Small building crews and home builders need concrete a barrow at a time, at places no truck reaches. They need a portable electric cement mixer with a tilting drum that one person can wheel into place, load with a shovel, run from an ordinary socket and empty into a wheelbarrow while it still turns.

It stands outdoors on uneven ground among grit, splashes and rain, and it is hosed down after work. It must never restart by itself after a power cut. It travels in a carton, and the buyer bolts it together with hand tools.

We expect to make 3,000 a year. The maker is a tube and sheet-metal works that buys tube and bar in inch sizes. It has no press for parts as large as a drum, and its welding is done by hand in jigs.

| Need | Target or limit |
|---|---|
| Batch of wet concrete | 220 kg |
| Drum volume | at least 200 L |
| Time to mix a batch | at most 4 minutes |
| Supply | 110 V, 60 Hz, 15 A socket (NEMA 5-15) |
| Running without a rest | at least 20 minutes |
| Empty mass, for two people to lift | at most 120 kg |
| Gate it is wheeled through | 1,000 mm wide |
| Barrow rim that the mouth must clear at every drum angle | 550 mm above ground |
| Centre of the tilting control | at most 950 mm above ground |
| Held drum positions | at least 4 |
| Hand force to free a held drum | at most 80 N |
| Hand force to tip or right a full drum | at most 250 N |
| Slope on which it stands empty | at least 10 degrees |

The designer's answer:

**What the batch does to the machine**

1. **Load.** 220 kg weighs 2,160 N. People overfill, so I design for 2,500 N.
2. **Worst angle.** With the drum slanted for mixing, that weight hangs about 0.4 m to the side of the drum's support: 2,500 N x 0.4 m = 1,000 Nm. This sizes the spindle, its bearings and the drum's floor.
3. **Hands.** Two hands on a locked tilting wheel can put about 190 Nm into the lock and frame.

**A drum held from below, in a yoke**

4. **Layout.** The drum turns on a fixed spindle at the bottom of a U-shaped yoke, which tilts between two posts 920 mm apart. Nothing crosses the mouth.
5. **Where the motor goes.** A motor under the drum would tilt with it. The yoke's pipe already reaches 418 mm below the tilt axis, and a 170 mm motor would reach 588 mm, past the beam at 530 mm. So the motor stays on the frame, and the drive enters along the tilt axis.
6. **Height.** The mouth's rim sweeps a radius of 505 mm. Over a 550 mm barrow the axis must stand at least 1,055 mm high. I set it at 1,063 mm, which leaves 25 mm for fingers between rim and beam. This breaks the 950 mm limit for the control. At 950 mm the rim would hang at 537 mm with the drum tipped 120 degrees, below the barrow's edge. The barrow wins the axis, so the control must get a lower shaft of its own.

**Drum**

7. **Two spun halves.** Without a large press, bowl and upper shell are spun from 1.9 mm DC01 steel and joined by flanges. The open joint lets the blades in, and its ten M8 screws also hold the ring gear. Sheet of 3 mm would add about 18 kg (2.1 m² x 1.1 mm) and break the mass limit.
8. **Hub.** Sealed 6207 and 6206 bearings sit 92.5 mm apart, so 1,000 Nm loads them with up to about 10.8 kN. A spun cone ties the hub's top to the bend in the bowl's floor, because thin sheet alone would flex at every turn. It also keeps the mix off the hub.
9. **Spindle.** It is 35 mm 42CrMo4: 1,000 Nm / 4,210 mm³ = 238 MPa. Its boss straddles the yoke's 48.3 x 3.7 mm S355 pipe down to the pipe's middle, so the weld loads the wall edgewise. A spacer through the pipe takes the bolt's force.
10. **Blades.** Two folded S355 channels with windows lift the mix and let it fall.

**From 1,700 rpm to about 28**

11. **Two stages.** The drum needs a reduction of about 60. One gear pair with a 12-tooth pinion would need 720 teeth, or 3.6 m at module 5. A ribbed belt gives about five to one, and 12 teeth on 146 give 12.2.
12. **Mesh on the tilt axis.** The pinion shaft runs inside the hollow drive trunnion, so the mesh is the same at every tilt. The cast-iron ring has its teeth cast in; module 5 and 0.8 mm of backlash suit a casting. Teeth engage by 8.5 of 11.25 mm, which leaves room for the yoke to bend.
13. **Power.** 1,100 W at 110 V draws about 10 A. The motor's 750 W output at 28 rpm gives 256 Nm before losses, against an estimated 190 Nm to lift a batch.

**Tilting and holding**

14. **Slots, not friction.** At 86 mm radius, 190 Nm is 2,200 N. A brake with a friction of 0.3 would need 7,400 N of clamping, and grit or grease would upset it. Instead a lug drops into one of 18 slots, 20 degrees apart. Its root sees 2,200 N / 140 mm² = 16 MPa.
15. **Release.** The 647 mm handwheel rocks on a cross bolt. The spring is squeezed 13 mm at 56 N/mm and acts at 22 mm: 16 Nm, or 52 N at the rim. Pulling the rim on the lug's side draws the lug, and turning it tilts the drum one to one. The lug hangs under the axis, so with the drum upright the wheel's weight presses it in.

**Frame and case**

16. **Three supports.** One foot and two wheels stand without rocking on rough ground; four feet would not.
17. **Tube.** Posts are 50.8 mm square with a 2.3 mm wall. The 44.45 mm leg slides in with 1.75 mm to spare, and its bolts draw the post's walls in. Spacers welded through the tubes stop bolts from crushing them.
18. **Motor case.** A steel end plate without vents carries the motor. A moulded cover takes air in through hooded louvres and lets it out through the floor. A no-volt-release switch drops out in a power cut.

**Making it at 3,000 a year**

- Frame, leg and axle: stock tube and bar, sawn, drilled and jig welded.
- Plates, brackets, blades: laser cut. The bent ones are folded at an inside radius of one thickness, with holes clear of the bends.
- Bowl, upper shell, hub cone: spun, with one thickness and generous radii; holes follow forming.
- Yoke: bent pipe with its ends pressed flat.
- Lifting handle: bent from the handwheel's 25.4 mm tube and welded to the left post.
- Trunnions, hub, spindle, shaft: turned, with standard seats and circlip grooves.
- Ring gear: sand cast, with draft on its faces. Large pulley: die-cast aluminium.
- Cover and guard: injection moulded polypropylene with even walls and draft.
- Outside steel is powder coated, with seats, threads and earthing faces masked.
- Bought: motor, switch, breaker, cord, bearings, plastic tilt bushes, belt, wheels, fasteners.

**Assembly**

1. Weld and coat the frame, leg, axle bracket, bearing blocks, yoke and handwheel.
2. Fit guard, pinion shaft and pinion to the yoke, then the bearing blocks.
3. Build the drum: weld hub and cone into the bowl and coat it, then fit hub bearings and spindle, ring gear, blades, gasket and upper shell.
4. Bolt leg and axle bracket to the frame, lower the yoke onto the posts, and fit the wheels.
5. Fit the slack lock spring and the handwheel, then squeeze the spring with its bolt.
6. Set the drum on the yoke, shim the mesh and tighten the spindle bolt.
7. Fit end plate, pulley, belt and motor. Push the motor down to tighten the belt, wire up and close the cover.

**Check against the brief**

The model that follows still lacks the handwheel's own shaft, its gearing and the lock's new release, and can't be released without them.

| Target | Verdict |
|---|---|
| 220 kg batch | To be tested. Spindle 238 MPa; boss joint estimated at 240 MPa against a yield of 355; the upper drum bearing must be bigger |
| 200 L | Met: 242 L clear of the hub cone |
| 4 minutes | To be tested |
| 110 V, 15 A | Met in running: about 10 A; the starting current is to be tested |
| 20 minutes | To be tested: the motor is rated for 30, but the closed case warms it |
| 120 kg | Met: 106 kg as modelled; the new shaft and gearing must stay within the 14 kg left |
| 1,000 mm gate | Met: 892 mm over the axle |
| 550 mm barrow | Met on level ground with the drum empty: 558 mm at the lowest. The sag with mix still in the drum is to be tested against the 8 mm to spare |
| Control at 950 mm | Missed: 1,063 mm. The handwheel must get its own shaft, at least 113 mm lower, geared 1.5 to one to the trunnion; the lock then needs its own release within 80 N, and must hold 1.5 x 190 = 285 Nm |
| 4 positions | Met: 18 |
| 80 N to free | To be tested on the lock's new release; the present one takes about 55 to 60 N with the wheel's weight, pulled at the rim in line with the lug; a full drum adds friction on the lug |
| 250 N to tip or right | Missed: tipping about 200 N, righting a full drum up to 280 N, both estimates; the gearing should cut 280 N to about 187 N plus friction |
| 10 degree slope | To be tested; estimated to tip at 17 |
| Loading by shovel | To be tested: the lip is 1,113 mm up with the drum tipped 60 degrees |
| Carton, buyer's hand tools | Not shown: the carton's size, and which assembly steps the buyer does, must be worked out |

**Weak spots**

- The upper drum bearing's 10.8 kN is close to its static rating of 11.2 kN, and the drum's own weight takes it past: its 31 kg of sheet does so at an arm of 0.12 m. This stays open until a bigger bearing is drawn, such as a 6306 with 16 kN.
- Lifting the foot end by the handwheel takes an estimated 380 N, and the lock frees at about 400 N. The drum could then swing and wrench the wheel round in the lifter's hands, so the left post carries a fixed lifting handle, and the manual must say to lift only there. Its grip is 560 mm above ground, which also clears a handwheel 113 mm lower. The foot end's estimated 400 Nm about the axle takes 400 Nm / 1.12 m = 357 N at the grip, still a heavy lift for the one person who is to wheel it, so the handle must reach further out.
- Guard and pinion come off only with the drum out.
- The belt has no jack screw.
- Shims set the mesh but can't remove the cast ring's run-out.
- The case is shaped against splashes, not jets. The switch in its wall is only IP54, so it must give way to one rated for jets. Whether the case then stands hosing down is to be tested, and no IP rating is claimed. Water inside could give a shock, so the cord ends in a rainproof plug with a built-in ground-fault interrupter.

design.py (build123d, millimetres) builds the pieces and their assembly, and ends with product, the parts list, where each made piece names the folder of its shop programs. Its other words: bodies: what moves as one, the first standing still; joins: how the copies of a body hold; joints: a tree, each at 0 in the pose drawn; stops: copies that meet at the end of a range; couples: gears, screws, belts and cables; springs: their two ends; cables: drawn only; order: each copy with the way it comes from, and how far; show: about six seconds of the product at work; slack: loose by nature, but captive; carries: the load of its use; yearly: how many are made in a year; spec: the ratings, loads, sizes and flows of such a product. Part 1 of 2:

FILE: design.py
"""Tilting concrete mixer, 250 L, 1100 W. The drum's axis stands on x = y = 0; the yoke tilts about x."""
from math import acos, asin, atan, atan2, cos, dist, hypot, pi, radians, sin, sqrt, tan

from build123d import *


SHEET, THICK = 3.04, 4.76  # brackets and blades, bent at an inside radius of one thickness
PLATE = 6.35
M8_HOLE, M12_HOLE, WASHER = 9, 13, 1.6
SHAFT_SLOT, TILT_SLOT, DRIVE_SLOT, HUB_SLOT = 1.1, 1.6, 2.15, 2.65  # grooves for DIN 471 and 472 circlips

# Frame
AXIS = 1063  # tilt axis above the floor
LEFT, RIGHT = -468, 452  # the posts' centre lines
POST, TUBE_WALL = 50.8, 2.3  # leg and stub slide into the posts with 1.75 to spare, and their bolts draw the walls in
SPACER_D, SPACER_WALL, SPACER_HOLE = 12.7, 1.8, 12.8  # welded across a tube and dressed flush, so that its bolt doesn't crush it
BEAM_H, BEAM_TOP = 38.1, 533  # the drum's mouth swings over the beam with 25 of room for fingers
BEAM_LOW, BEAM_L = BEAM_TOP - BEAM_H, RIGHT - LEFT - POST
BRACE, BRACE_REACH = 31.75, 158
LEG, LEG_TOP, LEG_BOLTS, LEFT_POST_LOW = 44.45, 610, (518, 578), 445
FOOT_W, FOOT_L = 95, 200
HANDLE_OUT, HANDLE_SIDE, HANDLE_R, HANDLE_Z, HANDLE_RISE = 190, 190, 60, 480, 25  # its ends sit under the leg's bolts, and it slants up to the grip
SADDLE_BACK, SADDLE_OUT, SADDLE_H = 92, 31, 94
SADDLE_BOLTS = ((RIGHT, 573), (RIGHT - 70, BEAM_LOW + BEAM_H / 2))
STRUT_TOP, STRUT_Y, STRUT_W, STRUT_DEPTH, SPLAY = 548, 346, 52, 26, 4
AXLE_D, AXLE_L, SPLIT_PIN = 23.812, 892, 6.3  # inch bar; ISO 1234 split pins
WHEEL_D, WHEEL_W, WHEEL_RIM, WHEEL_HUB, WHEEL_Y, WHEEL_RIBS = 250, 54, 140, 58, 402, 8
AXLE_DROP = (STRUT_TOP - WHEEL_D / 2) / cos(radians(SPLAY))
AXLE_X, CHEEK = RIGHT + AXLE_DROP * sin(radians(SPLAY)), POST / 2 + SHEET
PIN_Y = [side * (WHEEL_Y + end * (WHEEL_HUB / 2 + 7.4)) for side in (-1, 1) for end in (-1, 1)]
STRUT_SPAN = (STRUT_Y - CHEEK, AXLE_DROP - AXLE_D / 2)
STRUT_L = sqrt(hypot(*STRUT_SPAN) ** 2 - SHEET**2)
STRUT_SLOPE = atan2(STRUT_SPAN[1], STRUT_SPAN[0]) + atan(SHEET / STRUT_L)

# Yoke and bearing blocks; heights from the tilt axis
YOKE_D, YOKE_WALL, YOKE_X, YOKE_DROP, YOKE_R = 48.3, 3.7, 393, 394, 200
YOKE_TOP, FLAT_L = 36, 115
FLAT_OUT = YOKE_X + YOKE_D / 2
FLAT_IN = FLAT_OUT - 2 * YOKE_WALL
BOSS_D, BOSS_LOW, BOSS_SEAT, BOSS_FLOOR, WELD_GAP = 57.15, 0, 26, 32, 0.15  # the boss straddles half the pipe, so its weld loads the wall edgewise; heights from the pipe's middle
BOSS_COPE, BOSS_NOSE, BOSS_TAPER = YOKE_D / 2 + 0.2, 50, 8  # the nose clears the lugs of the hub's circlip
PILLAR_D, PILLAR_WALL, PILLAR_L, PILLAR_SEAT = 20.637, 3.7, 54, 21  # a spacer through the pipe takes the spindle bolt's force
TILT_BUSH, DRIVE_BUSH, BUSH_FLANGE, THRUST = (35, 39, 47, 26), (50, 55, 63, 24), 2, 1  # ISO 3547 flanged bushes (bore, outside, flange, length) and thrust washers
PLAY, END_PLAY = 0.3, 0.3  # a batch draws the yoke's ends together: the posts follow, so the pulleys stay in line
TILT_D, TILT_GROOVE, TILT_COLLAR, TILT_SLEEVE, TILT_SLEEVE_L = TILT_BUSH[0] - PLAY, 33, 41.275, 47.625, 74
DRIVE_D, DRIVE_GROOVE, DRIVE_BORE, DRIVE_SLEEVE, DRIVE_SLEEVE_L = DRIVE_BUSH[0] - PLAY, 47, 34.925, 63.5, POST
DRIVE_X, DRIVE_L = 381, 126
SEAT_GRIP, JOURNAL_GRIP, SLIP, SHANK_PLAY = 0.03, 0.01, 0.03, 0.08  # press fits of the drum bearings' turning rings and of the others, and sliding fits
DRIVE_STUB_TOP, DRIVE_STUB_LOW, STUB_BOLT = -24, -85, -50
TILT_STUB, TILT_STUB_TOP, TILT_STUB_LOW, BLOCK_BOLTS, BLOCK_THREAD = 41.275, -16, -160, (-45, -145), 19
STUB_BACK = POST / 2 - TUBE_WALL  # two bolts draw the tilt stub against the post's rear wall, so the lock's torque meets no play

# Tilt lock and handwheel; the lug hangs under the axis, where the wheel's weight and a hand leant on it press it in
LOCK_D, LOCK_R, LOCK_SLOTS, LOCK_SLOT, LOCK_GAP, LOCK_RECESS = 200, 86, 18, (13, 19), 3, 3.5  # slots and the recess for the bush's flange
LOCK_X = LEFT - POST / 2 - LOCK_GAP - PLATE  # the plate's outer face
TILT_SLEEVE_X, DRIVE_SLEEVE_X = LOCK_X + LOCK_RECESS, RIGHT - DRIVE_SLEEVE_L / 2
PIVOT_GAP, PIVOT_L, PIVOT_HOLE, PIVOT_SPACER, CHEEK_HOLE, ROCK = 20, 60, 10.2, 5, 10.4, 6
PIVOT_X = LOCK_X - PIVOT_GAP
BRACKET_IN, BRACKET_WEB, BRACKET_LIP, BRACKET_L, BRACKET_SHORT, BRACKET_HEEL = TILT_D + 2 * PIVOT_SPACER + 0.9, 40, 16, 81, 22, 52  # from the cross bolt
HEEL = (PIVOT_GAP - BRACKET_HEEL * sin(radians(ROCK))) / cos(radians(ROCK))  # meets the locking plate and stops the rocking
LUG_W, LUG_TIP, LUG_L, LUG_T = 17.6, 16, 7, 7.94  # the tongue's taper finds a passing slot, and is too slight to cam out
SPRING_D, SPRING_WIRE, SPRING_COILS, SPRING_FREE, SPRING_ARM, SPRING_SEAT, SPRING_POCKET = 27, 4.5, 6.5, 63, 22, 12, 27.5
CAP_T, CAP_L, CAP_SPIGOT, CAP_HOLE, CAP_DEPTH, JACK_L = 4, 12, 17, 8.5, 7, 30  # a bolt in the lug drives the cap in, and so squeezes the spring
SPRING_L = BRACKET_L + LUG_T - JACK_L + CAP_DEPTH - CAP_T - SPRING_SEAT
TILT_END = 37.5  # beyond the cross bolt
TILT_CLIP = TILT_SLEEVE_X - BUSH_FLANGE - END_PLAY - THRUST - TILT_SLOT - PIVOT_X  # where the circlips' grooves begin
DRIVE_CLIP = DRIVE_SLEEVE_X + DRIVE_SLEEVE_L + BUSH_FLANGE + END_PLAY + THRUST - DRIVE_X
TILT_L = TILT_END - PIVOT_X - FLAT_IN + 6
RIM_R, RIM_D, RIM_WALL, RIM_X = 311, 25.4, 1.5, -566
SPOKE_D, SPOKE_ANGLE = 22.225, 50
SPOKE_ROOT = Vector(PIVOT_X - 14, BRACKET_IN / 2 + THICK, 24)
SPOKE_TIP = Vector(RIM_X, RIM_R * sin(radians(SPOKE_ANGLE)), RIM_R * cos(radians(SPOKE_ANGLE)))
SPOKE_L, SPOKE_COPE, SPOKE_SHORT = (SPOKE_TIP - SPOKE_ROOT).length, RIM_D / 2 + 0.2, 7.5

# Drum; heights from the tilt axis
SKIN, GASKET, SQUEEZED, LIMITER = 1.9, 2.5, 1.6, 15  # washers in the gasket's holes take the screws' force
MODULE, RING_TEETH, PINION_TEETH, SHIFT, BACKLASH = 5, 146, 12, 0.3, 0.8
RING_IN, TEETH_IN, RING_OUT, RING_BACK = 342, 358, 373, 12.25
MESH_LIFT = 1.5  # the teeth engage by three quarters, as a batch bends the yoke
RING_PITCH = MODULE * (PINION_TEETH / 2 + SHIFT) + MESH_LIFT
RING_TOP = RING_PITCH + 1.25 * MODULE + RING_BACK
JOINT_R, JOINT_SCREWS, JOINT_PHASE = 353, 10, 16
BOWL_R, BOWL_FLANGE, BOWL_CORNER, FLOOR, FLOOR_R, FLOOR_SLOPE, FLANGE_BEND = 333, 372, 110, -343, 181, 15, 6
SHELL_Z = RING_TOP + SKIN + SQUEEZED
SHELL_R, SHELL_FLANGE, SHELL_LIP, SHOULDER, SHOULDER_R = 338, 380, 8, 224, 40
MOUTH_R, MOUTH_Z, HEM_R, HEM_L = 207.5, 399, 2, 18  # the mouth's edge is rolled outward and lies back along the cone
# At the mixing slant a batch of 2500 N bends the spindle with 1000 Nm, which sizes spindle, boss, bearings and cone.
B6207, B6206, B6203 = (35, 72, 17), (30, 62, 16), (17, 40, 12)  # sealed ball bearings: bore, outside, width
HUB_D, HUB_BORE, HUB_GROOVE, HUB_Z, HUB_H = 82.55, 57.15, 75, -351, 164  # welded only at its ends, 18 and more from the finished seats
CROWN_R, CONE_LIFT, VENT_R, VENT = 46, 0.2, 100, 6  # a cone braces the hub's top; its edge stands in the floor's bend, where the sheet doesn't flex; the room under it drains
LOW_BEARING, TOP_BEARING, SPINDLE_SHANK, SPINDLE_COLLAR, SPINDLE_THREAD, SHIM = 37, 130, 46, 42, 28, 2  # shims set the mesh
HUB_CLIP, SPINDLE_TOP = LOW_BEARING - HUB_SLOT, TOP_BEARING - LOW_BEARING + B6206[2]
BOSS_TOP = HUB_Z + LOW_BEARING - SHIM + YOKE_DROP
BLADE_PHASE, BLADE_SCREW = -50, 242  # the screw sits below the shoulder, where the blade's tab lies flat
BLADE_EYE, BLADE_TAB, BLADE_HOLE, BLADE_LIP, SAG = 40, 26, 13, 26, 0.26
BLADE_LIPS = (((181, -316), (262, 225)), ((308, 200), (284, -288)))
BLADE_WINDOWS, WINDOW_L = (((245, -150), 44), ((260, -10), 34)), 100  # middles and widths
SOLE, SOLE_SCREWS = (10, 75), (24, 61)  # the blade's foot and its screws, measured up the floor's slope
SLOPE = Location((FLOOR_R, FLOOR), FLOOR_SLOPE)

# Drive; heights from the tilt axis
PINION_W, PINION_L, PINION_HUB, PINION_BOSS = 21, 25, 34, 24  # the boss is the land that meets the bearing's inner ring
PULLEY_D, PULLEY_W, PULLEY_L, PULLEY_HUB, PULLEY_WALL = 160, 30, 34, 29, 4
SHAFT_D, SHAFT_COLLAR, SHAFT_GROOVE, SHAFT_END = 17, 22.225, 16.2, 4
SHAFT_L = PINION_L + DRIVE_L + PULLEY_L + 2 * SHAFT_END
SHAFT_CLIP = SHAFT_END - END_PLAY - SHAFT_SLOT
KEY, KEY_L, KEY_DEPTH, KEYWAY = 5, 20, 3, 2.3  # DIN 6885 keys
KEY_AT = (SHAFT_END + PINION_L / 2, SHAFT_L - SHAFT_END - PULLEY_L / 2)
BELT_X = DRIVE_X + DRIVE_L + PULLEY_L / 2
RIBS, RIB_PITCH, RIB_H, BELT_BACK = 8, 2.34, 2, 1.5  # ISO 9982 ribbed belt, section PJ
SMALL_D, SMALL_L, MOTOR_SHAFT, MOTOR_DROP = 32, 30, 14, 204
MOTOR_X, MOTOR_D, MOTOR_L, MOTOR_BOLTS, MOTOR_SPIGOT = 543, 138, 170, 85, 70  # a short mixer motor, with the flange and shaft of IEC 71 B14
RIB_MIDDLE = BELT_X - MOTOR_X + SMALL_L
HAT_W, HAT_H, HAT_FOOT, HAT_BOLTS, TENSION = 124, 112, 32, (170, 70), 14
GUARD_W, GUARD_LOW, GUARD_WING, HOOD_W, HOOD_TOP, GUARD_WALL = 230, -47, 21.5, 92, 50, 3.5
GUARD_GAP = 4  # from the ring gear and the flange: too narrow for a finger
GUARD_SCREWS = ((-25, -31), (25, -31), (-27, 26), (27, 26))

# Motor case; heights from the tilt axis
CASE_X, CASE_W, CASE_TOP, CASE_LOW = 497, 304, 100, -330
COVER_X = CASE_X + SHEET
COVER_W, COVER_DEPTH, COVER_WALL, COVER_EDGE, BAND, DRAFT = 272, 230, 3, 18, 18, 1.5
COVER_SIDE = (((0, CASE_TOP - 4), 0), ((100, 78), 150), ((COVER_DEPTH, -38), 120))  # corners, with their radii
COVER_SCREWS = [(side * (CASE_W / 2 - 9.5), z) for side in (-1, 1) for z in (82, -110, -280)]
SHELF_W, SHELF_X, SHELF_TOP, SHELF_BOLTS = 220, 454, 74, ((-92, 57), (92, 57))
ANGLE_Z, ANGLE_H, ANGLE_BOLT = -268, 40, 54
SWITCH_X, SWITCH_Z, SWITCH_CUT, PRESS = 96, -248, (46, 38), 3
GLAND_AT, BREAKER_AT, EARTH_AT = (72, -62), (150, -75), ((-114, -150), (-114, -100))
LOOP_X, LOOP_PITCH = 680, 6  # the leads between cover and plate double back, away from the belt, so that the cover comes off wired
GROMMET, GROMMET_HOLE, GROMMET_LIP = 62, 56, 3  # closes the end plate round the trunnion
# The motor's fan draws outside air through hooded louvres and a collar, and drives it out through the floor, round a splash plate.
LOUVRES, LOUVRE_PITCH, LOUVRE_W, LOUVRE_L, LOUVRE_H = 5, 24, 104, 22, 13
COLLAR_D, COLLAR_WALL, FAN_SEAL_D, FAN_SEAL_T, FAN_SEAL_X = 146, 2.2, 174, 6, MOTOR_X + MOTOR_L - 16
COLLAR_TIP = FAN_SEAL_X + 0.7 * FAN_SEAL_T - COVER_X - SQUEEZED
AIR_SLOT, AIR_PITCH, AIR_SLOTS, AIR_AT = (47, 5), (8.5, 53), (14, 2), (42, 80)
SPLASH_Y, SPLASH_Z, SPLASH_W, SPLASH_L, SPLASH_LIP = -30, -284, 150, 152, 24  # its lip shields the switch and the breaker

UP = (Align.CENTER, Align.CENTER, Align.MIN)
DOWN = (Align.CENTER, Align.CENTER, Align.MAX)


def square_tube(w, h, length, bolts=(), spacers=()):
    """A length of hollow section along z, with holes along y."""
    with BuildPart() as tube:
        with BuildSketch():
            RectangleRounded(w, h, 2 * TUBE_WALL)
            RectangleRounded(w - 2 * TUBE_WALL, h - 2 * TUBE_WALL, TUBE_WALL, mode=Mode.SUBTRACT)
        extrude(amount=length)
        for heights, d in ((bolts, M8_HOLE), (spacers, SPACER_HOLE)):
            for z in heights:
                with Locations(Location((0, 0, z), (90, 0, 0))):
                    Hole(d / 2)
    return tube.part


def turned(*outline):
    """The solid of an outline of (diameter, z) about the z axis."""
    with BuildPart() as piece:
        with BuildSketch(Plane.XZ):
            Polygon(*[(d / 2, z) for d, z in outline], align=None)
        revolve(axis=Axis.Z)
    return piece.part


def ring(bore, outside, t):
    return turned((bore, 0), (outside, 0), (outside, t), (bore, t))


def bend(flat, start, end, angle=90, t=SHEET):
    """The bend on an edge of a sheet that lies to its right, and the plane of the flange: x along the edge, y outward."""
    start, end = flat.from_local_coords(start), flat.from_local_coords(end)
    edge = Plane(start, end - start, flat.z_dir)
    axis = Axis(start + flat.z_dir * (2 * t if angle > 0 else -t), edge.x_dir)
    section = Face(Wire.make_polygon([start, end, end + flat.z_dir * t, start + flat.z_dir * t]))
    face = Face.make_rect(1, 1, edge).rotate(axis, angle)
    return Solid.revolve(section, abs(angle), axis if angle > 0 else axis.reverse()), Plane(face.center(), edge.x_dir, face.normal_at())


# ---- Frame

def make_beam():
    return square_tube(BEAM_H, POST, BEAM_L, spacers=[SADDLE_BOLTS[1][0] - LEFT - POST / 2])


def make_left_post():
    with BuildPart() as post:
        add(square_tube(POST, POST, AXIS - TILT_SLEEVE / 2 - LEFT_POST_LOW, [z - LEFT_POST_LOW for z in LEG_BOLTS]))
        with Locations(*[Location((0, POST / 2, AXIS + z - LEFT_POST_LOW), (-90, 0, 0)) for z in BLOCK_BOLTS]):
            Hole(M8_HOLE / 2, 2 * TUBE_WALL)
    return post.part


def make_right_post():
    return square_tube(POST, POST, AXIS - DRIVE_SLEEVE / 2 - BEAM_LOW, [AXIS + STUB_BOLT - BEAM_LOW], [z - BEAM_LOW for z in (SADDLE_BOLTS[0][1], AXIS + ANGLE_Z)])


def make_brace():
    length = BRACE_REACH * sqrt(2)
    with BuildPart() as brace:
        add(square_tube(BRACE, BRACE, length))
        split(bisect_by=Plane((BRACE / 2, 0, 0), z_dir=(1, 0, 1)))
        split(bisect_by=Plane((BRACE / 2, 0, length), z_dir=(1, 0, -1)))
    return brace.part


def make_leg():
    return square_tube(LEG, LEG, LEG_TOP - PLATE, spacers=[z - PLATE for z in LEG_BOLTS])


def make_leg_spacer():
    return ring(SPACER_D - 2 * SPACER_WALL, SPACER_D, LEG)


def make_frame_spacer():
    return ring(SPACER_D - 2 * SPACER_WALL, SPACER_D, POST)


def make_foot():
    with BuildPart() as foot:
        with BuildSketch():
            RectangleRounded(FOOT_W, FOOT_L, 3)
            Circle(5, mode=Mode.SUBTRACT)  # drain under the leg
        extrude(amount=PLATE)
    return foot.part


def make_lifting_handle():
    """A loop of the handwheel's tube; its ends meet the left post's front and back."""
    end = POST / 2 + 0.1
    with BuildPart() as handle:
        with BuildLine() as path:
            FilletPolyline((0, end), (0, HANDLE_SIDE), (-HANDLE_OUT, HANDLE_SIDE), (-HANDLE_OUT, -HANDLE_SIDE), (0, -HANDLE_SIDE), (0, -end), radius=HANDLE_R)
        with BuildSketch(Plane((0, end, 0), (1, 0, 0), (0, 1, 0))):
            Circle(RIM_D / 2)
            Circle(RIM_D / 2 - RIM_WALL, mode=Mode.SUBTRACT)
        sweep(path=path.wire())
    return handle.part


def make_saddle_plate():
    """One on each side of the frame's corner; the beam's underside lies on y = 0."""
    with BuildPart() as plate:
        with BuildSketch() as outline:
            Polygon((-SADDLE_BACK, 0), (SADDLE_OUT, 0), (SADDLE_OUT, SADDLE_H), (-POST / 2, SADDLE_H), (BEAM_H - SADDLE_H - POST / 2, BEAM_H), (-SADDLE_BACK, BEAM_H), align=None)
            fillet(outline.vertices(), 5)
            with Locations(*[(x - RIGHT, z - BEAM_LOW) for x, z in SADDLE_BOLTS]):
                Circle(M8_HOLE / 2, mode=Mode.SUBTRACT)
        extrude(amount=SHEET)
    return plate.part


def make_strut():
    """A tapered channel; its wide end is cut to lie on the saddle, its narrow end straddles the axle."""
    top, low, depth = STRUT_W / 2 - 2 * SHEET, AXLE_D / 2 + 0.1 - SHEET, STRUT_DEPTH - 2 * SHEET
    length = hypot(STRUT_L, top - low)
    with BuildPart() as strut:
        with BuildSketch():
            Polygon((0, 0), (STRUT_L, 0), (STRUT_L, low), (0, top), align=None)
        extrude(amount=SHEET)
        corner, flange = bend(Plane.XY, (0, top), (STRUT_L, low))
        add(corner)
        with BuildSketch(flange):
            Polygon((0, 0), (length, 0), (length, depth), (depth * tan(STRUT_SLOPE), depth), align=None)
        extrude(amount=SHEET)
        mirror(about=Plane.XZ)
    return strut.part


def make_axle():
    with BuildPart() as axle:
        Cylinder(AXLE_D / 2, AXLE_L)
        with Locations(*[Location((0, 0, y), (90, 0, 0)) for y in PIN_Y]):
            Hole(SPLIT_PIN / 2)
    return axle.part


# ---- Yoke and bearing blocks

def make_yoke():
    r, round_from, width = YOKE_D / 2, YOKE_TOP - FLAT_L - 1.2 * YOKE_D, pi * (YOKE_D - YOKE_WALL) / 2 + YOKE_WALL
    flat_end = Plane(((FLAT_IN + FLAT_OUT) / 2, 0, YOKE_TOP - FLAT_L), (0, 1, 0), (0, 0, 1))
    round_end = Plane((YOKE_X, 0, round_from), (0, 1, 0), (0, 0, 1))
    with BuildPart() as yoke:
        with BuildLine(Plane.XZ) as path:
            FilletPolyline((YOKE_X, round_from), (YOKE_X, -YOKE_DROP), (0, -YOKE_DROP), radius=YOKE_R)
        with BuildSketch(round_end):
            Circle(r)
            Circle(r - YOKE_WALL, mode=Mode.SUBTRACT)
        sweep(path=path.wire())
        for inset, mode in ((0, Mode.ADD), (YOKE_WALL, Mode.SUBTRACT)):  # the pipe closes toward its flat
            with BuildSketch(round_end):
                SlotOverall(YOKE_D - 2 * inset + 0.002, YOKE_D - 2 * inset)
            with BuildSketch(flat_end):
                SlotOverall(width - 2 * inset, max(2 * (YOKE_WALL - inset), 0.1))
            loft(mode=mode)
        with BuildSketch(flat_end):
            SlotOverall(width, 2 * YOKE_WALL)
        extrude(amount=FLAT_L)
        mirror(about=Plane.YZ)
        with Locations((0, 0, -YOKE_DROP)):
            Hole((PILLAR_D + WELD_GAP) / 2, YOKE_D)
        with Locations(Plane.YZ.offset(-FLAT_OUT)):
            Hole((TILT_COLLAR + WELD_GAP) / 2, YOKE_D)
        with Locations(Plane.YZ.offset(FLAT_OUT)):
            Hole((DRIVE_D + WELD_GAP) / 2, YOKE_D)
            with Locations(*GUARD_SCREWS):
                Hole(5 / 2, YOKE_D)
    return yoke.part


def boss_blank():
    d = B6207[0]
    return turned((PILLAR_SEAT, BOSS_LOW), (BOSS_D, BOSS_LOW), (BOSS_D, BOSS_TOP - BOSS_TAPER), (BOSS_NOSE, BOSS_TOP), (d + 2, BOSS_TOP), (d, BOSS_TOP - 2),
                  (d, BOSS_FLOOR), (M12_HOLE, BOSS_FLOOR), (M12_HOLE, BOSS_SEAT), (PILLAR_SEAT, BOSS_SEAT))


def make_spindle_boss():
    """Hollowed for the yoke's pipe, whose axis is x."""
    with BuildPart() as boss:
        add(boss_blank())
        with Locations(Plane.YZ):
            Hole(BOSS_COPE)
    return boss.part

def make_spindle_spacer():
    return ring(PILLAR_D - 2 * PILLAR_WALL, PILLAR_D, PILLAR_L)


def make_tilt_trunnion():
    """The cross bolt lies on the origin, the yoke toward +z."""
    groove, shoulder, end = TILT_CLIP + TILT_SLOT, TILT_SLEEVE_X + TILT_SLEEVE_L + BUSH_FLANGE + END_PLAY - PIVOT_X, TILT_L - TILT_END
    with BuildPart() as trunnion:
        add(turned((0, -TILT_END), (TILT_D - 2, -TILT_END), (TILT_D, 1 - TILT_END), (TILT_D, TILT_CLIP), (TILT_GROOVE, TILT_CLIP), (TILT_GROOVE, groove),
                   (TILT_D, groove), (TILT_D, shoulder), (TILT_COLLAR, shoulder), (TILT_COLLAR, end), (0, end)))
        with Locations(Rot(90, 0, 0)):
            Hole(PIVOT_HOLE / 2)
        with Locations(Location((SPRING_SEAT, 0, -SPRING_ARM), (0, 90, 0))):
            Cylinder(SPRING_POCKET / 2, TILT_D, align=UP, mode=Mode.SUBTRACT)
    return trunnion.part

def make_drive_trunnion():
    d, seat, w, groove = DRIVE_D, B6203[1] - JOURNAL_GRIP, B6203[2], DRIVE_CLIP
    return turned((seat + 1, 0), (d - 1, 0), (d, 0.5), (d, groove), (DRIVE_GROOVE, groove), (DRIVE_GROOVE, groove + DRIVE_SLOT), (d, groove + DRIVE_SLOT), (d, DRIVE_L - 0.5), (d - 1, DRIVE_L),
                  (seat + 1, DRIVE_L), (seat, DRIVE_L - 1), (seat, DRIVE_L - w - END_PLAY), (DRIVE_BORE, DRIVE_L - w - END_PLAY), (DRIVE_BORE, w), (seat, w), (seat, 1))


def make_tilt_sleeve():
    return ring(TILT_BUSH[1], TILT_SLEEVE, TILT_SLEEVE_L)


def make_drive_sleeve():
    return ring(DRIVE_BUSH[1], DRIVE_SLEEVE, DRIVE_SLEEVE_L)


def make_tilt_stub():
    """Square bar that drops into the left post; its top is hollowed for the sleeve, whose axis is x."""
    with BuildPart() as stub:
        with Locations((0, STUB_BACK - TILT_STUB / 2, TILT_STUB_LOW)):
            Box(TILT_STUB, TILT_STUB, TILT_STUB_TOP - TILT_STUB_LOW, align=UP)
        with Locations(Plane.YZ):
            Hole(TILT_SLEEVE / 2)
        with Locations(*[Location((0, STUB_BACK, z), (-90, 0, 0)) for z in BLOCK_BOLTS]):
            Hole(8 / 2, BLOCK_THREAD)
    return stub.part


def make_drive_stub():
    """Of the leg's tube, and hollowed likewise."""
    with BuildPart() as stub:
        add(Pos(0, 0, DRIVE_STUB_LOW) * square_tube(LEG, LEG, DRIVE_STUB_TOP - DRIVE_STUB_LOW, spacers=[STUB_BOLT - DRIVE_STUB_LOW]))
        with Locations(Plane.YZ):
            Hole(DRIVE_SLEEVE / 2)
    return stub.part


# ---- Tilt lock and handwheel

def make_locking_plate():
    with BuildPart() as plate:
        with BuildSketch():
            Circle(LOCK_D / 2)
            Circle((TILT_SLEEVE + WELD_GAP) / 2, mode=Mode.SUBTRACT)
            with PolarLocations(LOCK_R, LOCK_SLOTS):
                RectangleRounded(*LOCK_SLOT, 1, mode=Mode.SUBTRACT)
        extrude(amount=PLATE)
    return plate.part


def make_wheel_bracket():
    """A channel that straddles the trunnion and rocks on the cross bolt; x runs toward the lug."""
    half, bolt = BRACKET_IN / 2 - THICK, BRACKET_WEB - THICK
    lip, heel = bolt + BRACKET_LIP, bolt + HEEL
    with BuildPart() as bracket:
        with Locations(((BRACKET_L - BRACKET_SHORT) / 2, half / 2, 0)):
            Box(BRACKET_L + BRACKET_SHORT, half, THICK, align=UP)
        corner, cheek = bend(Plane.XY, (-BRACKET_SHORT, half), (BRACKET_L, half), t=THICK)
        add(corner)
        with BuildSketch(cheek.shift_origin(cheek.origin + (BRACKET_SHORT, 0, 0))):
            Polygon((-BRACKET_SHORT, 0), (BRACKET_L, 0), (BRACKET_L, lip), ((BRACKET_LIP - HEEL) / tan(radians(ROCK)) - BRACKET_HEEL, lip), (-BRACKET_HEEL, heel), (-BRACKET_HEEL, 18), align=None)
            with Locations((0, bolt)):
                Circle(CHEEK_HOLE / 2, mode=Mode.SUBTRACT)
        extrude(amount=THICK)
        mirror(about=Plane.XZ)
    return bracket.part


def make_lock_lug():
    """Closes the bracket's end; its tongue stands in a slot, its shoulders rest on the locking plate."""
    back, half = -BRACKET_WEB - THICK - 5, BRACKET_IN / 2 + THICK + 5
    with BuildPart() as lug:
        with BuildSketch() as outline:
            Polygon((back, -half), (PIVOT_GAP, -half), (PIVOT_GAP, -LUG_W / 2), (PIVOT_GAP + LUG_L, -LUG_TIP / 2),
                    (PIVOT_GAP + LUG_L, LUG_TIP / 2), (PIVOT_GAP, LUG_W / 2), (PIVOT_GAP, half), (back, half), align=None)
            fillet(outline.vertices().filter_by(lambda v: abs(v.Y) > LUG_W), 1.5)
            with Locations((-SPRING_ARM, 0)):
                Circle(8 / 2, mode=Mode.SUBTRACT)  # tapped for the spring's bolt
        extrude(amount=LUG_T)
    return lug.part


def make_rim():
    with BuildPart() as rim:
        Torus(RIM_R, RIM_D / 2)
        Torus(RIM_R, RIM_D / 2 - RIM_WALL, mode=Mode.SUBTRACT)
    return rim.part


def spoke_plane(hand):
    """At a spoke's root: x runs along the spoke, z along the rim where they meet."""
    root, tip = (Vector(p.X, hand * p.Y, p.Z) for p in (SPOKE_ROOT, SPOKE_TIP))
    way, along_rim = (tip - root).normalized(), Vector(0, tip.Z, -tip.Y)
    return Plane(root, way, along_rim - way * along_rim.dot(way))


def spoke_seat(hand):
    """The direction in which the bracket's cheek faces, seen from the spoke."""
    plane = spoke_plane(hand)
    return plane.to_local_coords(plane.origin + (0, hand, 0))


def spoke(hand):
    with BuildPart() as piece:
        with BuildSketch(Plane.YZ.offset(-SPOKE_D)):
            Circle(SPOKE_D / 2)
            Circle(SPOKE_D / 2 - RIM_WALL, mode=Mode.SUBTRACT)
        extrude(amount=SPOKE_D + SPOKE_L - SPOKE_SHORT)
        split(bisect_by=Plane((0, 0, 0), z_dir=spoke_seat(hand)))
        with Locations((SPOKE_L, 0)):
            Hole(SPOKE_COPE)
    return piece.part


def make_left_spoke():
    return spoke(-1)


def make_right_spoke():
    return spoke(1)


def make_lock_spring():
    return ring(SPRING_D - 2 * SPRING_WIRE, SPRING_D, SPRING_L)


def make_spring_cap():
    """The spring bears on z = 0."""
    tip, floor = CAP_T - CAP_L, CAP_T - CAP_DEPTH
    return turned((0, tip), (CAP_SPIGOT - 2, tip), (CAP_SPIGOT, tip + 1), (CAP_SPIGOT, 0), (SPRING_D, 0), (SPRING_D, CAP_T), (CAP_HOLE, CAP_T), (CAP_HOLE, floor), (0, floor))


# ---- Drum

def spun(line, side):
    """A shell of drum sheet on one side of a line in the xz plane."""
    return revolve(Plane.XZ * Face(line.offset_2d(SKIN, side=side, closed=True)), Axis.Z)


def bowl_line():
    """The bowl's outside, from the middle of its floor."""
    rise, top = (BOWL_R - FLOOR_R) * tan(radians(FLOOR_SLOPE)), RING_TOP - FLOOR
    with BuildLine() as line:
        FilletPolyline(((HUB_D + WELD_GAP) / 2, 0), (FLOOR_R, 0), (BOWL_R, rise), (BOWL_R, top), (BOWL_FLANGE, top), radius=(20, BOWL_CORNER, FLANGE_BEND))
    return line.wire()


def make_bowl():
    with BuildPart() as bowl:
        add(spun(bowl_line(), Side.LEFT))
        with Locations((VENT_R, 0)):
            Hole(VENT / 2)
        with Locations(*SOLE_SEATS):
            Hole(M8_HOLE / 2, 2 * SKIN)
        with PolarLocations(JOINT_R, JOINT_SCREWS, JOINT_PHASE):
            Hole(M8_HOLE / 2)
    return bowl.part


def shell_line():
    """The upper shell's outside, from the lip of its flange to the edge of the mouth's hem."""
    mouth, up = Vector(MOUTH_R, MOUTH_Z), Vector(MOUTH_R - SHELL_R, MOUTH_Z - SHOULDER).normalized()
    with BuildLine() as line:
        FilletPolyline((SHELL_FLANGE, -SHELL_LIP), (SHELL_FLANGE, SKIN), (SHELL_R, SKIN), (SHELL_R, SHOULDER), mouth, radius=(FLANGE_BEND, FLANGE_BEND, SHOULDER_R))
        roll = JernArc(mouth, up, HEM_R, -180)
        Line(roll @ 1, roll @ 1 - up * HEM_L)
    return line.wire()


def pierced_shell(line):
    with BuildPart() as shell:
        add(spun(line, Side.LEFT))
        with PolarLocations(JOINT_R, JOINT_SCREWS, JOINT_PHASE):
            Hole(M8_HOLE / 2)
        with Locations(Rot(0, 0, BLADE_PHASE) * Location((0, 0, BLADE_SCREW - SHELL_Z), (0, 90, 0))):
            Hole(M8_HOLE / 2)
    return shell.part


def make_upper_shell():
    return pierced_shell(shell_line())


def ring_casting():
    """Crown gear; its back lies on z = 0 and its teeth point up."""
    tips, slope = RING_BACK + 2.25 * MODULE, tan(radians(20))
    half = (pi * MODULE / 2 + BACKLASH) / 2
    root, mouth, draft = half - 1.25 * MODULE * slope, half + 2 * MODULE * slope, 0.03 * tips
    with BuildPart() as gap:
        with BuildSketch(Plane.YZ.offset(RING_IN)):
            Polygon((-root, RING_BACK), (root, RING_BACK), (mouth, tips + MODULE), (-mouth, tips + MODULE), align=None)
        extrude(amount=RING_OUT - RING_IN + 1)
    with BuildPart() as gear:
        with BuildSketch(Plane.XZ):
            Polygon((RING_IN, 0), (RING_OUT, 0), (RING_OUT - draft, tips), (TEETH_IN + draft / 2, tips), (TEETH_IN, RING_BACK), (RING_IN + draft / 2, RING_BACK), align=None)
        revolve(axis=Axis.Z)
        with PolarLocations(0, RING_TEETH):
            add(gap.part, mode=Mode.SUBTRACT)
    return gear.part


def make_ring_gear():
    with BuildPart() as gear:
        add(ring_casting())
        with PolarLocations(JOINT_R, JOINT_SCREWS, -JOINT_PHASE):
            Hole(8 / 2)
    return gear.part


def make_joint_gasket():
    with BuildPart() as gasket:
        with BuildSketch():
            Circle(BOWL_FLANGE - 2)
            Circle(BOWL_R + FLANGE_BEND, mode=Mode.SUBTRACT)
            with PolarLocations(JOINT_R, JOINT_SCREWS, JOINT_PHASE):
                Circle(LIMITER / 2, mode=Mode.SUBTRACT)  # an unbroken band runs inside the holes
        extrude(amount=GASKET)
    return gasket.part


def make_hub():
    low, top, mouth, free = B6207[1] - SEAT_GRIP, B6206[1] - SEAT_GRIP, B6207[1] + 2, B6206[1] + 2
    low_end, top_end = LOW_BEARING + B6207[2], TOP_BEARING + B6206[2]
    return turned((mouth, 0), (mouth, HUB_CLIP - 6), (low, HUB_CLIP - 4), (low, HUB_CLIP), (HUB_GROOVE, HUB_CLIP), (HUB_GROOVE, LOW_BEARING), (low, LOW_BEARING), (low, low_end), (free, low_end),
                  (free, TOP_BEARING - 2), (top, TOP_BEARING - 1), (top, top_end), (HUB_BORE, top_end), (HUB_BORE, HUB_H), (HUB_D, HUB_H), (HUB_D, 0))


def cone_line():
    """The hub cone's underside, from the middle of the crown that closes the hub."""
    with BuildLine() as line:
        FilletPolyline((0, 0), (CROWN_R, 0), (FLOOR_R, FLOOR + SKIN + CONE_LIFT - HUB_Z - HUB_H), radius=8)
    return line.wire()


def make_hub_cone():
    return spun(cone_line(), Side.LEFT)


def make_spindle(stock=0):
    """The lower bearing's underside lies on z = 0. The shank slides in the boss, and the top bearing floats on its journal."""
    (d, _, w), shoulder = B6207, TOP_BEARING - LOW_BEARING - 1
    shank, low, top = (size + 2 * stock for size in (d - SHANK_PLAY, d + JOURNAL_GRIP, B6206[0] - SLIP))
    return turned((0, SPINDLE_THREAD - SPINDLE_SHANK), (12, SPINDLE_THREAD - SPINDLE_SHANK), (12, -SPINDLE_SHANK), (d - 3, -SPINDLE_SHANK), (shank, 3 + 2 * stock - SPINDLE_SHANK), (shank, -1), (low, 0), (low, w),
                  (SPINDLE_COLLAR, w), (SPINDLE_COLLAR, w + 30), (d, shoulder), (top, shoulder), (top, SPINDLE_TOP - 1), (B6206[0] - 2, SPINDLE_TOP), (0, SPINDLE_TOP))


def make_blade():
    # A channel from a foot on the bowl's floor to a tab in the upper shell; x outward and y upward
    inside = SKIN + SAG + 2 * SHEET
    edge, low, top = SHELL_R - inside, BLADE_SCREW - BLADE_EYE / 2, BLADE_SCREW + BLADE_EYE / 2
    heel, toe = [(SLOPE * Pos(x, inside)).position for x in SOLE]
    flanges = [((edge, top), (edge, low), BLADE_TAB, [BLADE_EYE / 2]), (toe, heel, BLADE_TAB, [SOLE[1] - x for x in SOLE_SCREWS]), *[(*lip, BLADE_LIP, []) for lip in BLADE_LIPS]]
    with BuildPart() as blade:
        with BuildSketch():
            Polygon(heel, toe, *BLADE_LIPS[1][::-1], (edge, low), (edge, top), (285, top), *BLADE_LIPS[0][::-1], align=None)
            for at, width in BLADE_WINDOWS:
                with Locations(at):
                    RectangleRounded(width, WINDOW_L, 15, mode=Mode.SUBTRACT)
        extrude(amount=SHEET)
        for start, end, height, holes in flanges:
            corner, flange = bend(Plane.XY, start, end)
            add(corner)
            with BuildSketch(flange) as leaf:
                Rectangle(dist(start, end), height, align=Align.MIN)
                fillet(leaf.vertices().group_by(Axis.Y)[-1], 8)
                for x in holes:
                    with Locations((x, BLADE_HOLE)):
                        Circle(M8_HOLE / 2 + 0.5, mode=Mode.SUBTRACT)
            extrude(amount=SHEET)
    return blade.part


# ---- Drive

def keyed_bore(d):
    with BuildSketch() as bore:
        Circle(d / 2)
        Rectangle(d / 2 + KEYWAY, KEY, align=(Align.MIN, Align.CENTER))
    return bore.sketch


def pinion_blank():
    tip = MODULE * (PINION_TEETH + 2 + 2 * SHIFT)
    return turned((0, 0), (tip, 0), (tip, PINION_W), (PINION_HUB, PINION_W), (PINION_HUB, PINION_L - 1), (PINION_BOSS, PINION_L), (0, PINION_L))


def make_pinion():
    pitch, pressure = MODULE * PINION_TEETH / 2, radians(20)
    base, root, tip = pitch * cos(pressure), pitch + (SHIFT - 1.25) * MODULE, pitch + (SHIFT + 1) * MODULE + 0.5
    involute = lambda a: tan(a) - a
    gap = lambda r: (pi / 2 - 2 * SHIFT * tan(pressure)) / PINION_TEETH - involute(pressure) + involute(acos(base / r))
    flank = [(r * cos(gap(r)), r * sin(gap(r))) for r in (base + (tip - base) * (k / 6) ** 2 for k in range(7))]
    with BuildSketch() as space:
        with BuildLine():
            Spline(*flank)
            Polyline(flank[-1], (tip + 1, 0), (root, 0), (root, flank[0][1] - 1.5))
            TangentArc(flank[0], (root, flank[0][1] - 1.5), tangent=(-1, 0))
        make_face()
        mirror(about=Plane.XZ)
    with BuildPart() as pinion:
        add(pinion_blank())
        with BuildSketch():
            with PolarLocations(0, PINION_TEETH, 180 / PINION_TEETH):
                add(space.sketch)
            add(keyed_bore(SHAFT_D))
        extrude(amount=PINION_L, mode=Mode.SUBTRACT)
    return pinion.part


def shaft_end(length, stock):
    """From one end of the pinion shaft to its collar: circlip groove, hub seat, bearing seat."""
    d, journal, seat = SHAFT_D - SLIP + 2 * stock, SHAFT_D + JOURNAL_GRIP + 2 * stock, SHAFT_END + length
    return [(0, 0), (SHAFT_D - 1, 0), (d, 0.5), (d, SHAFT_CLIP), (SHAFT_GROOVE, SHAFT_CLIP), (SHAFT_GROOVE, SHAFT_CLIP + SHAFT_SLOT), (d, SHAFT_CLIP + SHAFT_SLOT), (d, seat - 0.5),
            (journal, seat), (journal, seat + B6203[2]), (SHAFT_COLLAR, seat + B6203[2])]


def make_pinion_shaft(stock=0):
    with BuildPart() as shaft:
        add(turned(*shaft_end(PINION_L, stock), *[(d, SHAFT_L - z) for d, z in reversed(shaft_end(PULLEY_L, stock))]))
        with BuildSketch(Plane.YZ.offset(SHAFT_D / 2 - KEY_DEPTH)):
            with Locations(*[(0, z) for z in KEY_AT]):
                SlotOverall(KEY_L, KEY, rotation=90)
        extrude(amount=KEY, mode=Mode.SUBTRACT)
    return shaft.part


def pulley_casting():
    """Parted at z = 0; the draft crowns the flat rim, on which the belt's ribs run."""
    web, rim, hub, inside = PULLEY_WALL / 2, PULLEY_W / 2, PULLEY_L / 2, PULLEY_D - 2 * PULLEY_WALL
    with BuildPart() as pulley:
        add(turned((SHAFT_D - 1.5, 0), (PULLEY_D, 0), (PULLEY_D - 0.5, rim), (inside + 0.5, rim), (inside, web + 2), (inside - 4, web), (PULLEY_HUB + 5, web), (PULLEY_HUB + 1, web + 2),
                   (PULLEY_HUB, hub - 1), (PINION_BOSS, hub), (SHAFT_D - 0.6, hub)))
        with BuildSketch():
            with PolarLocations(PULLEY_D * 0.3, 6, 30):
                Circle(18)
        extrude(amount=web + 0.1, taper=-3, mode=Mode.SUBTRACT)
        mirror(about=Plane.XY)
    return pulley.part


def make_large_pulley():
    with BuildPart() as pulley:
        add(pulley_casting())
        extrude(keyed_bore(SHAFT_D), PULLEY_L, both=True, mode=Mode.SUBTRACT)
    return pulley.part


def ribs():
    """The belt's ribs, as (depth, place across the belt)."""
    tip = (RIB_PITCH - 0.5) / 2
    top = tip - RIB_H * tan(radians(20))
    return [(depth, (k - RIBS / 2) * RIB_PITCH + u) for k in range(RIBS) for depth, u in ((0, top), (RIB_H, tip), (RIB_H, RIB_PITCH - tip), (0, RIB_PITCH - top))]


def make_small_pulley():
    with BuildPart() as pulley:
        add(turned((0, 0), (SMALL_D, 0), *[(SMALL_D - 2 * depth, RIB_MIDDLE + u) for depth, u in ribs()], (SMALL_D, SMALL_L), (0, SMALL_L)))
        extrude(keyed_bore(MOTOR_SHAFT), SMALL_L, mode=Mode.SUBTRACT)
    return pulley.part


def guard_body(inset=0):
    w, h, low, wing, top = GUARD_W / 2 - inset, HOOD_W / 2 - inset, GUARD_LOW + inset, GUARD_WING - inset, HOOD_TOP - inset
    with BuildPart() as body:
        with BuildSketch(Plane.XY.offset(inset)):
            with BuildLine():
                FilletPolyline((-w, low), (w, low), (w, wing), (h, wing), (h, top), (-h, top), (-h, wing), (-w, wing), close=True,
                               radius=[8 - inset] * 3 + [3 + inset, 24 - inset, 24 - inset, 3 + inset, 8 - inset])
            make_face()
        extrude(amount=105 + inset, taper=-1.1)
        fillet(body.edges().group_by(Axis.Z)[0], 4.5 - inset)
    return body.part


def guard_clearance():
    """The room that the bowl, the ring gear and the flange sweep, seen from the guard."""
    bowl, gear, flange = 2 * (BOWL_R + GUARD_GAP + 2), 2 * (RING_OUT + GUARD_GAP), 2 * (SHELL_FLANGE + GUARD_GAP)
    teeth, lip = RING_PITCH - MODULE - GUARD_GAP, SHELL_Z - SHELL_LIP - GUARD_GAP
    return Location((0, 0, FLAT_IN), (-90, 0, 0)) * turned((0, -80), (bowl, -80), (bowl, teeth - 0.6), (gear, teeth + 0.4), (gear, lip - 0.3), (flange, lip), (flange, 80), (0, 80))

def make_guard():
    with BuildPart() as guard:
        add(guard_body())
        add(guard_body(GUARD_WALL), mode=Mode.SUBTRACT)
        add(guard_clearance(), mode=Mode.SUBTRACT)
        Hole(DRIVE_D / 2 + 4, GUARD_WALL)
        with Locations(*GUARD_SCREWS):
            Hole(5.5 / 2, GUARD_WALL)
    return guard.part


# ---- Motor case

def angle_bracket(width, base, rise, base_holes, holes):
    """Bent up along y = 0; the holes in the upright are measured from the underside."""
    with BuildPart() as bracket:
        with BuildSketch() as foot:
            with Locations((0, -2 * SHEET)):
                Rectangle(width, base - 2 * SHEET, align=(Align.CENTER, Align.MAX))
            fillet(foot.vertices().group_by(Axis.Y)[0], 5)
            for at in base_holes:
                with Locations(at):
                    Circle(M8_HOLE / 2, mode=Mode.SUBTRACT)
        extrude(amount=SHEET)
        corner, upright = bend(Plane.XY, (-width / 2, -2 * SHEET), (width / 2, -2 * SHEET))
        add(corner)
        with BuildSketch(upright) as back:
            Rectangle(width, rise - 2 * SHEET, align=Align.MIN)
            fillet(back.vertices().group_by(Axis.Y)[-1], 5)
            with Locations(*[(x + width / 2, z - 2 * SHEET) for x, z in holes]):
                Circle(M8_HOLE / 2, mode=Mode.SUBTRACT)
        extrude(amount=SHEET)
    return bracket.part


def make_case_shelf():
    return angle_bracket(SHELF_W, CASE_X - SHELF_X, SHELF_TOP - DRIVE_SLEEVE / 2, [], [(y, z - DRIVE_SLEEVE / 2) for y, z in SHELF_BOLTS])

def make_case_angle():
    return angle_bracket(ANGLE_H, CASE_X - RIGHT + 16, ANGLE_BOLT - POST / 2 + 16, [(0, RIGHT - CASE_X)], [(0, ANGLE_BOLT - POST / 2)])


def case_outline(inset=0):
    with BuildSketch() as outline:
        with Locations((0, (CASE_TOP + CASE_LOW) / 2)):
            RectangleRounded(CASE_W - 2 * inset, CASE_TOP - CASE_LOW - 2 * inset, 12 - inset)
    return outline.sketch


def make_end_plate():
    with BuildPart() as plate:
        with BuildSketch():
            add(case_outline())
            Circle(GROMMET_HOLE / 2, mode=Mode.SUBTRACT)
            with Locations(*SHELF_BOLTS, (-ANGLE_BOLT, ANGLE_Z), (ANGLE_BOLT, ANGLE_Z)):
                Circle(M8_HOLE / 2, mode=Mode.SUBTRACT)
            with Locations(*COVER_SCREWS):
                Circle(4.8 / 2, mode=Mode.SUBTRACT)
            with Locations((0, -MOTOR_DROP)), GridLocations(*HAT_BOLTS, 2, 2):
                SlotCenterToCenter(TENSION, M8_HOLE, rotation=90, mode=Mode.SUBTRACT)  # the motor slides to tighten the belt
        extrude(amount=SHEET)
    return plate.part


def make_splash_plate():
    """Stands out from the end plate along x, over the cover's air slots."""
    with BuildPart() as plate:
        with Locations((0, -SPLASH_W, 0)):
            Box(SPLASH_L, SPLASH_W, SHEET, align=Align.MIN)
        corner, lip = bend(Plane.XY, (0, 0), (SPLASH_L, 0))
        add(corner)
        with Locations(lip):
            Box(SPLASH_L, SPLASH_LIP, SHEET, align=Align.MIN)
    return plate.part


def make_motor_bracket():
    half, leg = HAT_W / 2 - SHEET, MOTOR_X - COVER_X - 4 * SHEET
    with BuildPart() as bracket:
        with Locations((0, half / 2, 0)):
            Box(HAT_H, half, SHEET, align=UP)
        corner, side = bend(Plane.XY, (-HAT_H / 2, half), (HAT_H / 2, half))
        add(corner)
        with Locations(side):
            Box(HAT_H, leg, SHEET, align=Align.MIN)
        corner, foot = bend(side, (0, leg), (HAT_H, leg), -90)
        add(corner)
        with Locations(foot):
            Box(HAT_H, HAT_FOOT, SHEET, align=Align.MIN)
        mirror(about=Plane.XZ)
        Hole(MOTOR_SPIGOT / 2 + 0.15)
        with PolarLocations(MOTOR_BOLTS / 2, 4):
            Hole(6.6 / 2)
        with GridLocations(HAT_BOLTS[1], HAT_BOLTS[0], 2, 2):
            Hole(M8_HOLE / 2)
    return bracket.part


def louvre(inset):
    """A hood on the wall at z = 0 that opens downward, or the room inside it."""
    with BuildPart() as hood:
        with BuildSketch(Plane.XY.offset(-COVER_WALL - 1)):
            Rectangle(LOUVRE_W - 2 * inset, 2 * LOUVRE_L, align=(Align.CENTER, Align.MIN))
        extrude(amount=2 * LOUVRE_H, taper=4)
        split(bisect_by=Plane((0, 0, LOUVRE_H), z_dir=(0, -LOUVRE_H, -LOUVRE_L)).offset(inset))
    return hood.part


def fan_collar():
    """Oblong, as the motor slides."""
    root, height = COVER_DEPTH - COVER_WALL, COVER_DEPTH - COVER_WALL - COLLAR_TIP
    with BuildPart() as collar:
        with BuildSketch(Plane((0, -MOTOR_DROP, root), (1, 0, 0), (0, 0, -1))):
            SlotCenterToCenter(TENSION, COLLAR_D + 2 * COLLAR_WALL, rotation=90)
        extrude(amount=height, taper=0.6)
        with BuildSketch(Plane((0, -MOTOR_DROP, COLLAR_TIP))):
            SlotCenterToCenter(TENSION, COLLAR_D + 0.6, rotation=90)
        extrude(amount=height, taper=0.6, mode=Mode.SUBTRACT)
    return collar.part


def cover_body(inset=0):
    """The cover's outside, or its inside at one wall's inset. Its rim lies on z = 0, and y is up."""
    lean, half, low = tan(radians(DRAFT)), COVER_W / 2, CASE_LOW + 4
    side = Plane((0, 0, 0), (0, 0, 1), (-1, 0, 0))
    with BuildPart() as hood:
        with BuildSketch(side):
            with BuildLine():
                FilletPolyline((-20, COVER_SIDE[0][0][1]), *[p for p, _ in COVER_SIDE], (COVER_DEPTH, low + lean * COVER_DEPTH), (-20, low - lean * 20), close=True,
                               radius=[0, 50, *[r for _, r in COVER_SIDE[1:]], COVER_EDGE + 2, 0])
            make_face()
            if inset:
                offset(amount=-inset, kind=Kind.INTERSECTION)
        extrude(amount=CASE_W, both=True)
        for way in (-1, 1):
            split(bisect_by=Plane((way * (half - inset), 0, 0), z_dir=(-way, 0, -lean)))
        fillet([e for f in hood.faces() if abs(f.normal_at().X) > 0.9 for e in f.edges() if e.center().Z > 0 or e.center().Y > 90], COVER_EDGE - inset)
        split(bisect_by=Plane.XY.offset(BAND - COVER_WALL - 1))
        with BuildSketch():
            add(case_outline(inset))
        extrude(amount=BAND - inset, taper=DRAFT)
        with Locations((0, -MOTOR_DROP - LOUVRE_L / 2, COVER_DEPTH)), GridLocations(0, LOUVRE_PITCH, 1, LOUVRES):
            add(louvre(inset))
    return hood.part


SWITCH_SEAT = Location((-COVER_W / 2 + SWITCH_X * tan(radians(DRAFT)), SWITCH_Z, SWITCH_X), (0, DRAFT - 90, 0))
GLAND_SEAT, BREAKER_SEAT = [Location((x, CASE_LOW + 4 + z * tan(radians(DRAFT)), z), (90 - DRAFT, 0, 0)) for z, x in (GLAND_AT, BREAKER_AT)]


def cover_openings():
    """The switch's window in the front wall; the holes of gland and breaker, and the air slots, in the floor."""
    with BuildPart() as window:
        with BuildSketch(Plane((-COVER_W, SWITCH_Z, SWITCH_X), (0, 0, 1), (-1, 0, 0))):
            RectangleRounded(*SWITCH_CUT, 1)
        extrude(amount=-COVER_W * 0.55)
    with BuildPart() as floor:
        with BuildSketch(Plane((0, CASE_LOW + 20, 0), (1, 0, 0), (0, -1, 0))):
            with Locations(GLAND_AT[::-1]):
                Circle(20.4 / 2)
            with Locations(BREAKER_AT[::-1]):
                Circle(11.4 / 2)
            with Locations(AIR_AT), GridLocations(*AIR_PITCH, *AIR_SLOTS):
                SlotOverall(*AIR_SLOT, rotation=90)
        extrude(amount=100)
    return window.part, floor.part


def make_cover():
    with BuildPart() as cover:
        add(cover_body())
        add(cover_body(COVER_WALL), mode=Mode.SUBTRACT)
        with Locations(*[(*at, -SQUEEZED) for at in COVER_SCREWS]):  # the bosses seat on the end plate, the rim on the gasket
            Cone(4.2, 4.5, SQUEEZED + BAND - COVER_WALL, align=UP)
            Cone(3.5 / 2, 3.2 / 2, SQUEEZED + BAND - COVER_WALL, align=UP, mode=Mode.SUBTRACT)
        add(fan_collar())
        add(cover_openings(), mode=Mode.SUBTRACT)
    return cover.part


def make_cover_gasket():
    return extrude(case_outline() - case_outline(5), GASKET)


def make_fan_seal():
    return ring(MOTOR_D + 0.2, FAN_SEAL_D, FAN_SEAL_T)


# ---- Bought parts

HEX = {5: (8, 3.5, 4.7), 6: (10, 4, 5.2), 8: (13, 5.3, 6.8), 12: (18, 7.5, 10.8)}  # across flats, head, nut


def hexagon(flats, h):
    with BuildPart() as piece:
        with BuildSketch():
            RegularPolygon(flats / 2, 6, major_radius=False)
        extrude(amount=h)
        add(turned((0, 0), (1.2 * flats, 0), (1.2 * flats, h - 0.06 * flats), (0.98 * flats, h), (0, h)), mode=Mode.INTERSECT)
    return piece.part


def make_bolt(d, length):
    with BuildPart() as bolt:
        add(hexagon(*HEX[d][:2]))
        Cylinder(d / 2, length, align=DOWN)
    return bolt.part


def make_lock_nut(d):
    flats, _, h = HEX[d]
    with BuildPart() as nut:
        add(hexagon(flats, h))
        with Locations((0, 0, h)):
            Cone(0.47 * flats, 0.4 * flats, 0.3 * d, align=UP)
        Hole(d / 2)
    return nut.part


def make_screw(d, length, head, h, drive):
    """A round head with a hexagon socket."""
    with BuildPart() as screw:
        add(turned((0, -length), (d, -length), (d, 0), (head, 0), (head, 0.3 * h), (0.8 * head, 0.75 * h), (0.5 * head, h), (0, h)))
        with BuildSketch(Plane.XY.offset(h)):
            if drive:
                RegularPolygon(drive / 2, 6, major_radius=False)
            else:  # cross recess
                Rectangle(0.5 * head, 1)
                Rectangle(1, 0.5 * head)
        extrude(amount=-0.6 * h, mode=Mode.SUBTRACT)
    return screw.part


def make_shoulder_screw():
    """ISO 7379; the shoulder's end lies on z = 0."""
    with BuildPart() as screw:
        add(turned((0, -13), (8, -13), (8, -2.8), (6.25, -2.8), (6.25, 0), (10, 0), (10, PIVOT_L), (16, PIVOT_L), (16, PIVOT_L + 7), (0, PIVOT_L + 7)))
        with BuildSketch(Plane.XY.offset(PIVOT_L + 7)):
            RegularPolygon(5 / 2, 6, major_radius=False)
        extrude(amount=-4.2, mode=Mode.SUBTRACT)
    return screw.part


def make_weld_stud(d=5, pitch=0.8, flange=6.5):
    neck, tip = d - 0.66 * pitch, 0.6 * pitch
    return turned((0, 0), (flange, 0), (flange, 0.75), (flange - 0.5, 1), (neck, 1), (neck, 2), (d, 2), (d, 16 - tip), (d - 2 * tip, 16), (0, 16))


def make_bearing(bore, outside, w, track):
    """Inner ring, and outer ring with its seals and balls; these run in a track so deep."""
    race, seal = bore + 0.32 * (outside - bore), outside - 0.22 * (outside - bore)
    groove = [(race, w / 3), (race - 2 * track, w / 2), (race, 2 * w / 3)]
    return (turned((bore, w), (bore, 0), (race, 0), *groove, (race, w)),
            turned((race + 0.1, w - 0.3), (seal, w - 0.3), (seal, w), (outside, w), (outside, 0), (seal, 0), (seal, 0.3), (race + 0.1, 0.3), *[(d + 0.1, z) for d, z in groove]))


def make_bush(bore, outside, flange, length):
    """The flange's underside lies on z = 0."""
    end = BUSH_FLANGE - length
    return turned((bore, end), (outside - 1.4, end), (outside, end + 1.2), (outside, 0), (flange, 0), (flange, BUSH_FLANGE), (bore + 1.2, BUSH_FLANGE), (bore, BUSH_FLANGE - 0.6))
